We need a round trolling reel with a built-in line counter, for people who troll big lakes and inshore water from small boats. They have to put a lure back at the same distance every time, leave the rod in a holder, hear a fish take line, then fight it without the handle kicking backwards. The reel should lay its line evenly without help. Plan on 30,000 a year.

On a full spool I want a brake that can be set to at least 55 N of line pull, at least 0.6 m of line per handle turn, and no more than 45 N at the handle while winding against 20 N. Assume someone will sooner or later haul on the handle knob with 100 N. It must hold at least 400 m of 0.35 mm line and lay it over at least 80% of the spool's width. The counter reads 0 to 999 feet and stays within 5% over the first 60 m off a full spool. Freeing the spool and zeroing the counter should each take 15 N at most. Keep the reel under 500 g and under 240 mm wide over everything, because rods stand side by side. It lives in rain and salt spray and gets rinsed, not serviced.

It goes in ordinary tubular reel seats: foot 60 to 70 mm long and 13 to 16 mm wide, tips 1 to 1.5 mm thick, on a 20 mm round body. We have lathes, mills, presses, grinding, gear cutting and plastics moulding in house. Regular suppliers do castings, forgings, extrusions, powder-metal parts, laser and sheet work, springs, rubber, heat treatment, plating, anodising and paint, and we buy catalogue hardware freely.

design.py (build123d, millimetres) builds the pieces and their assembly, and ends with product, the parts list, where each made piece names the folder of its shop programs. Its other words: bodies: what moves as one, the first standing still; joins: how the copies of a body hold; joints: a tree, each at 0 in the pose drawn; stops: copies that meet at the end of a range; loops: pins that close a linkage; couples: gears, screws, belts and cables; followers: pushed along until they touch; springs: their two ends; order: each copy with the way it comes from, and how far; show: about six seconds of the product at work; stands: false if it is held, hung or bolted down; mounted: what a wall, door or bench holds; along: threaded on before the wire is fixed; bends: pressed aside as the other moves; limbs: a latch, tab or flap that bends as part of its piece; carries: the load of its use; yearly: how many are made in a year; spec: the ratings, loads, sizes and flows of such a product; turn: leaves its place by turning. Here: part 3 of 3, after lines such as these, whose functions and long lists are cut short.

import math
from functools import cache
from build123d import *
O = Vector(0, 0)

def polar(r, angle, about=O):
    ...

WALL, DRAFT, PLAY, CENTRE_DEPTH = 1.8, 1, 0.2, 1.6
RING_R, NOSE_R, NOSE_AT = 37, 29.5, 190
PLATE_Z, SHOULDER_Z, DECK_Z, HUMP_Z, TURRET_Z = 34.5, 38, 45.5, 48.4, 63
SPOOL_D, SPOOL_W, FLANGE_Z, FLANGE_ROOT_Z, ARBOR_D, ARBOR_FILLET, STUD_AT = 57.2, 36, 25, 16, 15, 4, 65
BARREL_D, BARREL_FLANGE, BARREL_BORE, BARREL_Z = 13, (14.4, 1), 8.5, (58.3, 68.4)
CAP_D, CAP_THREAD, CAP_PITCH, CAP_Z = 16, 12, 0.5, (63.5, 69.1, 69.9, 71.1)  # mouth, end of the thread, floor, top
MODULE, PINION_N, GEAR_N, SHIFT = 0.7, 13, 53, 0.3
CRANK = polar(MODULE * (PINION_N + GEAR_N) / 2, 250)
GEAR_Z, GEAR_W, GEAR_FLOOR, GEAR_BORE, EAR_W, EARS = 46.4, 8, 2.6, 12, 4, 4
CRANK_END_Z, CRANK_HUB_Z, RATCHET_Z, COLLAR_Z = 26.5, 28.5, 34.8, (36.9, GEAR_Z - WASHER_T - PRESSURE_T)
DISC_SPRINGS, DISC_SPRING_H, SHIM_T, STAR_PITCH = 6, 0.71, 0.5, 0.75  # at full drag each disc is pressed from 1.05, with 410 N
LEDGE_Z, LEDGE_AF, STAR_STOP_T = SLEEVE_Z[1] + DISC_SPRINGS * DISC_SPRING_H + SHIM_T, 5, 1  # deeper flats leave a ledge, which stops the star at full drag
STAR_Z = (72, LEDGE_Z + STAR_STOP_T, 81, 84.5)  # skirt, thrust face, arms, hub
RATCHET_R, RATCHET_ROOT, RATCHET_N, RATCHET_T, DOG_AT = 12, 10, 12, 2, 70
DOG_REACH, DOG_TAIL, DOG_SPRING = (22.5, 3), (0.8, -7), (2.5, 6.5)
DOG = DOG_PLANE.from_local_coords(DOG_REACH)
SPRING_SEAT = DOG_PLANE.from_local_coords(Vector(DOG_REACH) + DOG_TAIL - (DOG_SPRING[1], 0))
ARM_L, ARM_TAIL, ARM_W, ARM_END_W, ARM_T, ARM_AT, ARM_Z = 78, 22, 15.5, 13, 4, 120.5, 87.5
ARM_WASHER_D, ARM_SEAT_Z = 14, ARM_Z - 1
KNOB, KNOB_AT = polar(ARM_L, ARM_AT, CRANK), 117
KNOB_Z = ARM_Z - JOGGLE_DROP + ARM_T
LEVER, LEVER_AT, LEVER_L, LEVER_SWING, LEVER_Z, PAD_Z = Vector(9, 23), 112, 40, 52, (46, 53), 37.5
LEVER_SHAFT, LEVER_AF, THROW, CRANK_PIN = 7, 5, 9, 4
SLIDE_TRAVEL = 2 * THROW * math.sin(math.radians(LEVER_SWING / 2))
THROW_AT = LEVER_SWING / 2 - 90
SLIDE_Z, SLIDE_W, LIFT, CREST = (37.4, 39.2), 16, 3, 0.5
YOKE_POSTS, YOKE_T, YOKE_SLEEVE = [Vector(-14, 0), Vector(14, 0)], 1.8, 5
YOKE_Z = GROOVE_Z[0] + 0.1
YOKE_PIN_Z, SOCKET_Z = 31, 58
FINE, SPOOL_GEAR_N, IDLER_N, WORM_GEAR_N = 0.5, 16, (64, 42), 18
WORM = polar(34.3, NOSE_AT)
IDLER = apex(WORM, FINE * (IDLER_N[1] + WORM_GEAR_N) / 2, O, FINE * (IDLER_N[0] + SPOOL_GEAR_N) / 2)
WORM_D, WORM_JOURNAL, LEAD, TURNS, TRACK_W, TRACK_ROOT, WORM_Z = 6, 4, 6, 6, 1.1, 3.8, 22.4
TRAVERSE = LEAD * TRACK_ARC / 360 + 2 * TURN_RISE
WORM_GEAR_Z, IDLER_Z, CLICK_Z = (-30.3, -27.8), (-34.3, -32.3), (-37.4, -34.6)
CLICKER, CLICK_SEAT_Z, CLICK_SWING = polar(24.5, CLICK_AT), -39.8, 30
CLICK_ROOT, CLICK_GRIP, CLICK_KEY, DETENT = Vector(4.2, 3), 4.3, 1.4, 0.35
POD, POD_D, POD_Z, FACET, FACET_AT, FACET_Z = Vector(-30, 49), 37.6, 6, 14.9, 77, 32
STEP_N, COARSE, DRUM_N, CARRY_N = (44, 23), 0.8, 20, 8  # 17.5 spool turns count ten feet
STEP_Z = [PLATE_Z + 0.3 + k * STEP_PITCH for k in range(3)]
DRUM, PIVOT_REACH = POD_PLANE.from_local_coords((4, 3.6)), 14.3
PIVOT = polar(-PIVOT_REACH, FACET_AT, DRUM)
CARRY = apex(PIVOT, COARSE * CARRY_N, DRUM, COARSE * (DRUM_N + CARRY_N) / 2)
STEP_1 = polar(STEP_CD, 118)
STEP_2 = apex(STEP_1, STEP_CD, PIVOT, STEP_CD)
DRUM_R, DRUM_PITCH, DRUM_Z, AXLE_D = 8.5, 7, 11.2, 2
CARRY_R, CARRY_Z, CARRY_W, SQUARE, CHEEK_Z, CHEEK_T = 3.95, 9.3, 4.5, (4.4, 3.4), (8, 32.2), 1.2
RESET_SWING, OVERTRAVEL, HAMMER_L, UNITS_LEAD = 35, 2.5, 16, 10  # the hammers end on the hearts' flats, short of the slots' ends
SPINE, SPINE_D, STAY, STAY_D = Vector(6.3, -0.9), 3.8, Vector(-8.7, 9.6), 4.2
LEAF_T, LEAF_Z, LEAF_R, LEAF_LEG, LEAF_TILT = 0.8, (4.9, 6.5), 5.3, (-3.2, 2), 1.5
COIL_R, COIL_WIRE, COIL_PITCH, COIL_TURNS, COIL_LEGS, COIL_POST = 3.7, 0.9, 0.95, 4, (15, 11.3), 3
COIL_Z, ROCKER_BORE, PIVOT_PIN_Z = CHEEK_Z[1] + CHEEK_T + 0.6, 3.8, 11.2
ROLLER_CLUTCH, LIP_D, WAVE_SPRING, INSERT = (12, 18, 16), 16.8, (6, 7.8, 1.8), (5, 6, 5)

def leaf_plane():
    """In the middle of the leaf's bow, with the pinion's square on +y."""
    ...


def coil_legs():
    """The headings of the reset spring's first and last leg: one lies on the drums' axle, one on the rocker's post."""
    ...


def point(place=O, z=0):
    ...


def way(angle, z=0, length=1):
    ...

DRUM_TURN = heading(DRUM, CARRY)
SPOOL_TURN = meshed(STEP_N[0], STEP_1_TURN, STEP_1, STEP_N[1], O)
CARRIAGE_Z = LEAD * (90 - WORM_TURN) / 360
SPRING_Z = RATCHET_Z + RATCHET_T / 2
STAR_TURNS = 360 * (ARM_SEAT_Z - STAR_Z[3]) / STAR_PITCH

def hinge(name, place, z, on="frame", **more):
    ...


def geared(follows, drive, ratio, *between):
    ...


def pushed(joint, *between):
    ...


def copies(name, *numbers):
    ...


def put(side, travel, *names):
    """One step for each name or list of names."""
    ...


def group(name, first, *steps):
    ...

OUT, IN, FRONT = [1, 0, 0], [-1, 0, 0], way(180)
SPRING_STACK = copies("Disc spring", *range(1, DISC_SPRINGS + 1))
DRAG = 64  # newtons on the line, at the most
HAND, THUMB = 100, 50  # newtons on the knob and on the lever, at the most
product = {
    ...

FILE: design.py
    "bodies": {
        "frame": ["Frame-1"],
        # friction alone turns the main gear, its eared discs and the friction washer with the crank: above the set drag they slip
        "crank": ["Crankshaft-1", "Crank clip-1", "Inner ring-3", "Ratchet-1", "Main gear-1", "Gear bush-1", *copies("Pressure plate", 1, 2), *copies("Keyed disc", 1, 2), "Friction washer-1",
                  *copies("Eared disc", 1, 2, 3), "Sleeve-1", *SPRING_STACK[:-1], "Arm washer-1", "Crank arm-1", "Crank nut-1", "Nut cap-1", "Lock screw-1", "Spindle-1", "Clip-1", *copies("Washer", 1, 2)],
        "knob": ["Knob core-1", "Knob-1"],
        "star": ["Star-1", "Star nut-1"],
        "star stop": ["Star stop-1", "Shim-1"],  # the springs keep both on the nut, which slips on the stop
        "dog": ["Dog-1"],
        "lever": ["Lever-1", "Lever crank-1", "Tapping screw-2"],
        "slide": ["Clutch slide-1"],
        "yoke": ["Yoke-1"],
        "pinion": ["Pinion-1"],
        "spool": ["Spool-1", "Line stud-1", "Spool shaft-1", "Cross pin-1", *copies("Inner ring", 1, 2), "Tip inner ring-1", "Spool gear-1", "Clip-2", "Counter pinion-1"],
        "tension": ["Tension cap-1", "Thrust pad-1", "Cushion-1"],
        "idler": ["Idler-1"],
        "worm": ["Worm-1", "Worm gear-1", *copies("Clip", 3, 4)],
        "carriage": ["Carriage-1", "Guide ring-1", "Insert-1", "Pawl cap-1"],
        "pawl": ["Pawl-1"],
        "clicker": ["Click knob-1", "Click pawl-1", "Click spring-1", "Tapping screw-3"],
        "step 1": ["Step gear-1"],
        "step 2": ["Step gear-2"],
        "counter": ["Counter shaft-1", "Drive pinion-1"],
        "reset": ["Rocker-1", "Pinion axle-1", "Reset button-1"],
        **{f"carry {n}": [f"Carry pinion-{n}"] for n in (1, 2, 3)},
        **{f"drum {n}": [f"Drum-{n}"] for n in (1, 2, 3)},
    },

    "joins": [
        *[[name, "Foot-1", "stake"] for name in copies("Rivet", 1, 2, 3, 4)],
        *[[*pair, "press"] for pair in (
            ("Spool shaft-1", "Spool-1"), ("Line stud-1", "Spool-1"), ("Cross pin-1", "Spool shaft-1"),
            # these are also trapped, between shoulders or by a flange or clip
            ("Bearing barrel-1", "Right cover-1"), ("Roller clutch-1", "Right cover-1"), ("Tip outer ring-1", "Bearing barrel-1"), ("Outer ring-1", "Frame-1"), ("Outer ring-3", "Mechanism plate-1"),
            *[(pin, "Mechanism plate-1") for pin in ("Yoke pin-1", "Yoke pin-2", "Dog pin-1")], ("Pinion axle-1", "Rocker-1"),
            ("Worm bush-1", "Frame-1"), ("Worm bush-2", "Frame-1"), ("Worm bush-1", "Worm shield-1"), ("Worm bush-2", "Worm shield-1"))],
        *[[*pair, "press"] for pair in (("Insert-1", "Carriage-1"), ("Star nut-1", "Star-1"))],  # knurled, and set with heat
        ["Click pawl-1", "Click spring-1", "overmould"],
        *[[*pair, "glue"] for pair in (("Lens-1", "Mechanism plate-1"), ("Guide ring-1", "Carriage-1"), ("Knob-1", "Knob core-1"), ("Reset button-1", "Rocker-1"))],
        ["Spindle-1", "Washer-2", "stake"],
    ],
    "joints": [
        hinge("crank", CRANK, ARM_Z, holds_by="hand"),  # forward only: the roller clutch stops it at once, and the dog backs that up
        hinge("knob", KNOB, KNOB_Z, "crank", holds_by="hand"),
        hinge("star", CRANK, STAR_Z[2], "crank", type="screw", pitch=STAR_PITCH, range=[0, STAR_TURNS], holds_by=["Star stop-1", "Star nut-1"]),  # the springs press all the way; the stop keeps them from lying flat
        hinge("star stop", CRANK, LEDGE_Z, "crank", type="slide", range=[0, ARM_SEAT_Z - STAR_Z[3]]),
        hinge("dog", DOG, RATCHET_Z, range=[-8, 0]),
        hinge("lever", LEVER, DECK_Z, range=[-LEVER_SWING, 0], holds_by=["Yoke-1", "Clutch slide-1"]),
        hinge("slide", O, SLIDE_Z[0], type="slide", axis=FRONT, range=[0, SLIDE_TRAVEL]),
        hinge("yoke", O, YOKE_Z, type="slide", range=[0, LIFT + CREST]),
        hinge("spool", O, 0),
        hinge("pinion", O, GEAR_Z, "spool", type="slide", range=[0, LIFT + CREST]),  # once it is off the cross pin, the shaft turns freely in it
        hinge("tension", O, BARREL_Z[1], type="screw", pitch=CAP_PITCH, range=[0, 360 * (BARREL_Z[1] - CAP_Z[0]) / CAP_PITCH], holds_by=["O-ring-1", "Tension cap-1"], comes_out=True),
        hinge("idler", IDLER, IDLER_Z[1]),
        hinge("worm", WORM, 0),
        hinge("carriage", WORM, CARRIAGE_Z, type="slide", range=[-TRAVERSE / 2 - CARRIAGE_Z, TRAVERSE / 2 - CARRIAGE_Z]),
        hinge("pawl", WORM, CARRIAGE_Z, "carriage", axis=FRONT),
        hinge("clicker", CLICKER, CLICK_SEAT_Z, type="turn-slide", range={"turn": [0, CLICK_SWING], "slide": [-DETENT - 0.05, 0]}, holds_by=["Click knob-1", "Left cover-1"]),
        hinge("step 1", STEP_1, STEP_Z[0]),
        hinge("step 2", STEP_2, STEP_Z[1]),
        hinge("counter", PIVOT, STEP_Z[2]),
        hinge("reset", PIVOT, CHEEK_Z[0], range=[0, RESET_SWING]),
        *[hinge(f"carry {n}", CARRY, CARRY_Z + (n - 1) * DRUM_PITCH, "reset") for n in (1, 2, 3)],
        *[hinge(f"drum {n}", DRUM, DRUM_Z + (n - 1) * DRUM_PITCH) for n in (1, 2, 3)],
    ],
    "stops": [
        {"joint": "star", "at": 0, "between": ["Star nut-1", "Star stop-1"]},  # which then lies on the crankshaft's ledge
        {"joint": "star", "at": STAR_TURNS, "between": ["Star-1", "Arm washer-1"]},
        *[{"joint": "lever", "at": end, "between": ["Clutch slide-1", "Yoke pin-1"]} for end in (-LEVER_SWING, 0)],
        *[{"joint": "clicker.turn", "at": end, "between": ["Click pawl-1", "Left cover-1"]} for end in (0, CLICK_SWING)],
        {"joint": "reset", "at": 0, "between": ["Rocker-1", "Drum axle-1"]},
        {"joint": "reset", "at": RESET_SWING, "between": ["Rocker-1", "Drum-2"]},
    ],
    "loops": [{"type": "slot", "between": ["slide", "lever"], "at": point(polar(THROW, THROW_AT, LEVER), SLIDE_Z[1]), "axis": OUT, "along": way(90)}],
    "couples": [
        geared("spool", "crank", -GEAR_N / PINION_N, "Pinion-1", "Main gear-1"),  # not in free spool, nor while the drag slips
        geared("pinion", "yoke", 1, "Pinion-1", "Yoke-1"),
        geared("idler", "spool", -SPOOL_GEAR_N / IDLER_N[0], "Idler-1", "Spool gear-1"),
        geared("worm", "idler", -IDLER_N[1] / WORM_GEAR_N, "Worm gear-1", "Idler-1"),
        geared("carriage", "worm", -LEAD / 360, "Pawl-1", "Worm-1"),  # the sign changes at each end of the worm
        geared("step 1", "spool", -STEP_N[1] / STEP_N[0], "Step gear-1", "Counter pinion-1"),
        geared("step 2", "step 1", -STEP_N[1] / STEP_N[0], "Step gear-2", "Step gear-1"),
        geared("counter", "step 2", -STEP_N[1] / STEP_N[0], "Counter shaft-1", "Step gear-2"),
    ],
    "followers": [
        {"joint": "dog", "between": ["Dog-1", "Ratchet-1"], "toward": 1},
        {"joint": "yoke", "between": ["Yoke-1", "Clutch slide-1"], "toward": -1},
        {"joint": "star stop", "between": ["Star stop-1", "Star nut-1"], "toward": 1},  # the disc springs press it on the nut
        {"joint": "clicker.slide", "between": ["Click knob-1", "Left cover-1"], "toward": 1},
        pushed("pawl", "Pawl-1", "Worm-1"),
        *[follower for n, driver in enumerate(("Drive pinion-1", "Drum-1", "Drum-2"), 1)
          for follower in (pushed(f"carry {n}", f"Carry pinion-{n}", driver), pushed(f"drum {n}", f"Drum-{n}", f"Carry pinion-{n}", "Rocker-1"))],
        *[{"joint": f"leaf {n}", "between": [f"leaf {n}", f"Carry pinion-{n}"], "toward": -1} for n in (2, 3)],
    ],
    "limbs": [{"name": f"leaf {n}", "of": "Rocker-1", "box": [[STAY.X + STAY_D / 2 + 0.05, -5, z + LEAF_Z[0] - 0.1], [0, 8, z + LEAF_Z[1] + 0.1]],
               "at": point(PIVOT + leaf_plane().from_local_coords((0, -LEAF_R)), z + sum(LEAF_Z) / 2), "axis": OUT, "range": [0, 4]}
              for n, z in ((2, CARRY_Z + DRUM_PITCH), (3, CARRY_Z + 2 * DRUM_PITCH))],
    "bends": [["Click spring-1", "Spool gear-1"]],
    "springs": [
        *[{"copy": f"Yoke spring-{n + 1}", "from": ["yoke", point(p, YOKE_Z + YOKE_SLEEVE)], "to": ["frame", point(p, SOCKET_Z)]} for n, p in enumerate(YOKE_POSTS)],
        # the last disc spring moves for the whole stack
        {"copy": SPRING_STACK[-1], "from": ["crank", point(CRANK, LEDGE_Z - SHIM_T - DISC_SPRING_H)], "to": ["star stop", point(CRANK, LEDGE_Z - SHIM_T)]},
        {"copy": "Wave spring-1", "from": ["frame", point(CLICKER, CLICK_SEAT_Z + WALL)], "to": ["clicker", point(CLICKER, CLICK_SEAT_Z + WALL + WAVE_SPRING[2])]},
        {"copy": "Dog spring-1", "from": ["frame", point(SPRING_SEAT, SPRING_Z)], "to": ["dog", point(polar(DOG_SPRING[1], DOG_AT - 90, SPRING_SEAT), SPRING_Z)]},
        {"copy": "Reset spring-1", "from": ["frame", point(polar(-COIL_LEGS[0], coil_legs()[0], polar(COIL_R, coil_legs()[0] - 90, PIVOT)), COIL_Z)],
         "to": ["reset", point(polar(COIL_LEGS[1], coil_legs()[1], polar(COIL_R, coil_legs()[1] - 90, PIVOT)), COIL_Z + (COIL_TURNS + 0.5) * COIL_PITCH)]},
    ],
    "order": [
        {"put": ["Frame-1"]},
        *put(way(270), 20, "Foot-1"),
        {"put": copies("Rivet", 1, 2, 3, 4), "path": [way(90, length=12), [60, 0, 0]]},
        *put(OUT, 70, ["Inner ring-1", "Outer ring-1"]),
        group("spool", "Spool-1", *put(OUT, 100, "Spool shaft-1"), *put(way(STUD_AT), 30, "Line stud-1"),
              *put(OUT, 50, ["Inner ring-2", "Outer ring-2"], "Counter pinion-1"), *put(way(SPOOL_TURN + 90), 20, "Cross pin-1")),
        *put(OUT, 90, "@spool"),
        {"put": ["Worm bush-1"], "path": [[6, 0, 0], way(180, length=20)]},
        group("line guide", "Carriage-1", *put(way(0), 10, "Guide ring-1"), *put(FRONT, 10, "Insert-1")),
        *put(FRONT, 30, "@line guide"),
        *put(OUT, 70, "Guide bar-1", "Worm shield-1", "Worm-1", "Worm bush-2", "Worm washer-1"),
        {"put": ["Clip-4"], "path": [way(NOSE_AT + 180, length=7), [50, 0, 0]]},
        *put(FRONT, 20, "Pawl-1", "Pawl cap-1"),
        *put(IN, 15, "Worm gear-1"),
        {"put": ["Clip-3"], "path": [way(NOSE_AT + 180, length=7), [-15, 0, 0]]},
        *put(IN, 20, "Idler-1", "Spool gear-1"),
        *put(way(180), 45, "Clip-2"),
        group("click pawl", "Click spring-1", *put(OUT, 10, "Click pawl-1")),
        group("left side", "Left cover-1", *put(IN, 20, "Click knob-1"), *put(OUT, 20, "Wave spring-1", "@click pawl", "Tapping screw-3")),
        *put(IN, 20, "@left side", copies("Cover screw", 1, 2, 3, 4)),
        group("plate", "Mechanism plate-1", *put(way(FACET_AT), 10, "Lens-1"), *put(OUT, 40, ["Inner ring-3", "Outer ring-3"], copies("Yoke pin", 1, 2), "Dog pin-1"),
              group("crankshaft", "Crankshaft-1", *put(IN, 20, "Ratchet-1")), *put(OUT, 20, "@crankshaft"), *put(way(70), 9, "Crank clip-1"),
              *put(OUT, 40, "Step gear-1", "Step gear-2", "Dog-1", "Dog spring-1"),
              group("counter", "Rocker-1", *put(way(250), 20, "Drive pinion-1"), {"put": ["Carry pinion-1"], "path": [[CARRY_W + PLAY, 0, 0], way(DRUM_TURN + 180, length=25)]},
                    *put(way(DRUM_TURN + 180), 25, *copies("Carry pinion", 2, 3)), *put(OUT, 35, "Pinion axle-1"),
                    *put(way(DRUM_TURN + 180), 25, *copies("Drum", 1, 2, 3)), *put(OUT, 40, "Drum axle-1", "Reset spring-1", "Counter shaft-1")),
              *put(OUT, 40, "@counter"), *put(IN, 10, "Reset button-1")),
        *put(OUT, 70, "@plate"),
        *put(OUT, 70, "Clutch slide-1"),
        group("yoke", "Pinion-1", *put(way(90), 15, "Yoke-1")),
        *put(OUT, 60, "@yoke", copies("Yoke spring", 1, 2), "Pressure plate-1", "Gear bush-1", "Friction washer-1", "Main gear-1",
             "Eared disc-1", "Keyed disc-1", "Eared disc-2", "Keyed disc-2", "Eared disc-3", "Pressure plate-2", "Sleeve-1"),
        group("barrel", "Bearing barrel-1", *put(IN, 10, ["Tip inner ring-1", "Tip outer ring-1"])),
        group("right side", "Right cover-1", *put(IN, 40, "Roller clutch-1", "@barrel", "Lever crank-1"), *put(OUT, 25, "O-ring-1", "Lever-1", "Tapping screw-2")),
        *put(OUT, 70, "@right side", copies("Cover screw", 5, 6, 7, 8)),
        *put(IN, 35, "Tapping screw-1"),
        group("tension cap", "Tension cap-1", *put(IN, 10, "Cushion-1", "Thrust pad-1")),
        group("star", "Star-1", *put(IN, 20, "Star nut-1")),
        *put(OUT, 40, "@tension cap", *SPRING_STACK, "Shim-1", "Star stop-1", "@star", "Arm washer-1"),
        group("crank", "Crank arm-1", *put(OUT, 20, "Spindle-1"), *put(IN, 10, "Washer-2"), *put(OUT, 70, "Knob core-1"), *put(way(180), 10, "Clip-1"), *put(OUT, 60, "Knob-1")),
        *put(OUT, 20, "@crank", "Washer-1", "Crank nut-1", "Nut cap-1", "Lock screw-1"),
    ],
    "show": [
        {"move": {"reset": RESET_SWING}, "seconds": 0.5},
        {"move": {"reset": 0}, "seconds": 0.3},
        {"move": {"lever": -LEVER_SWING}, "seconds": 0.6},
        {"move": {"lever": 0}, "seconds": 0.6},
        {"move": {"crank": 500}, "seconds": 3.5, "steady": True},
        {"move": {"star": 180}, "seconds": 0.7},
    ],
    "carries": [{"on": ["Spool-1"], "newtons": DRAG, "way": FRONT}],
    "spec": {
        "grams": 500,
        "work": [{"drive": "crank", "by": "hand", "out": "spool", "travel": 360 * GEAR_N / PINION_N, "newtons": 20 * SPOOL_D / 2},
                 {"drive": "lever", "by": "finger", "out": "pinion", "travel": LIFT}],
        "loads": [{"on": "Spool-1", "newtons": DRAG, "way": FRONT}, {"joint": "crank", "newton_metres": DRAG * SPOOL_D / 2000 * GEAR_N / PINION_N},
                  {"on": "Knob-1", "newtons": HAND, "way": way(ARM_AT - 90)}, {"joint": "lever", "newtons": THUMB}],
    },
    "stands": False,
    "mounted": ["Foot-1"],
}
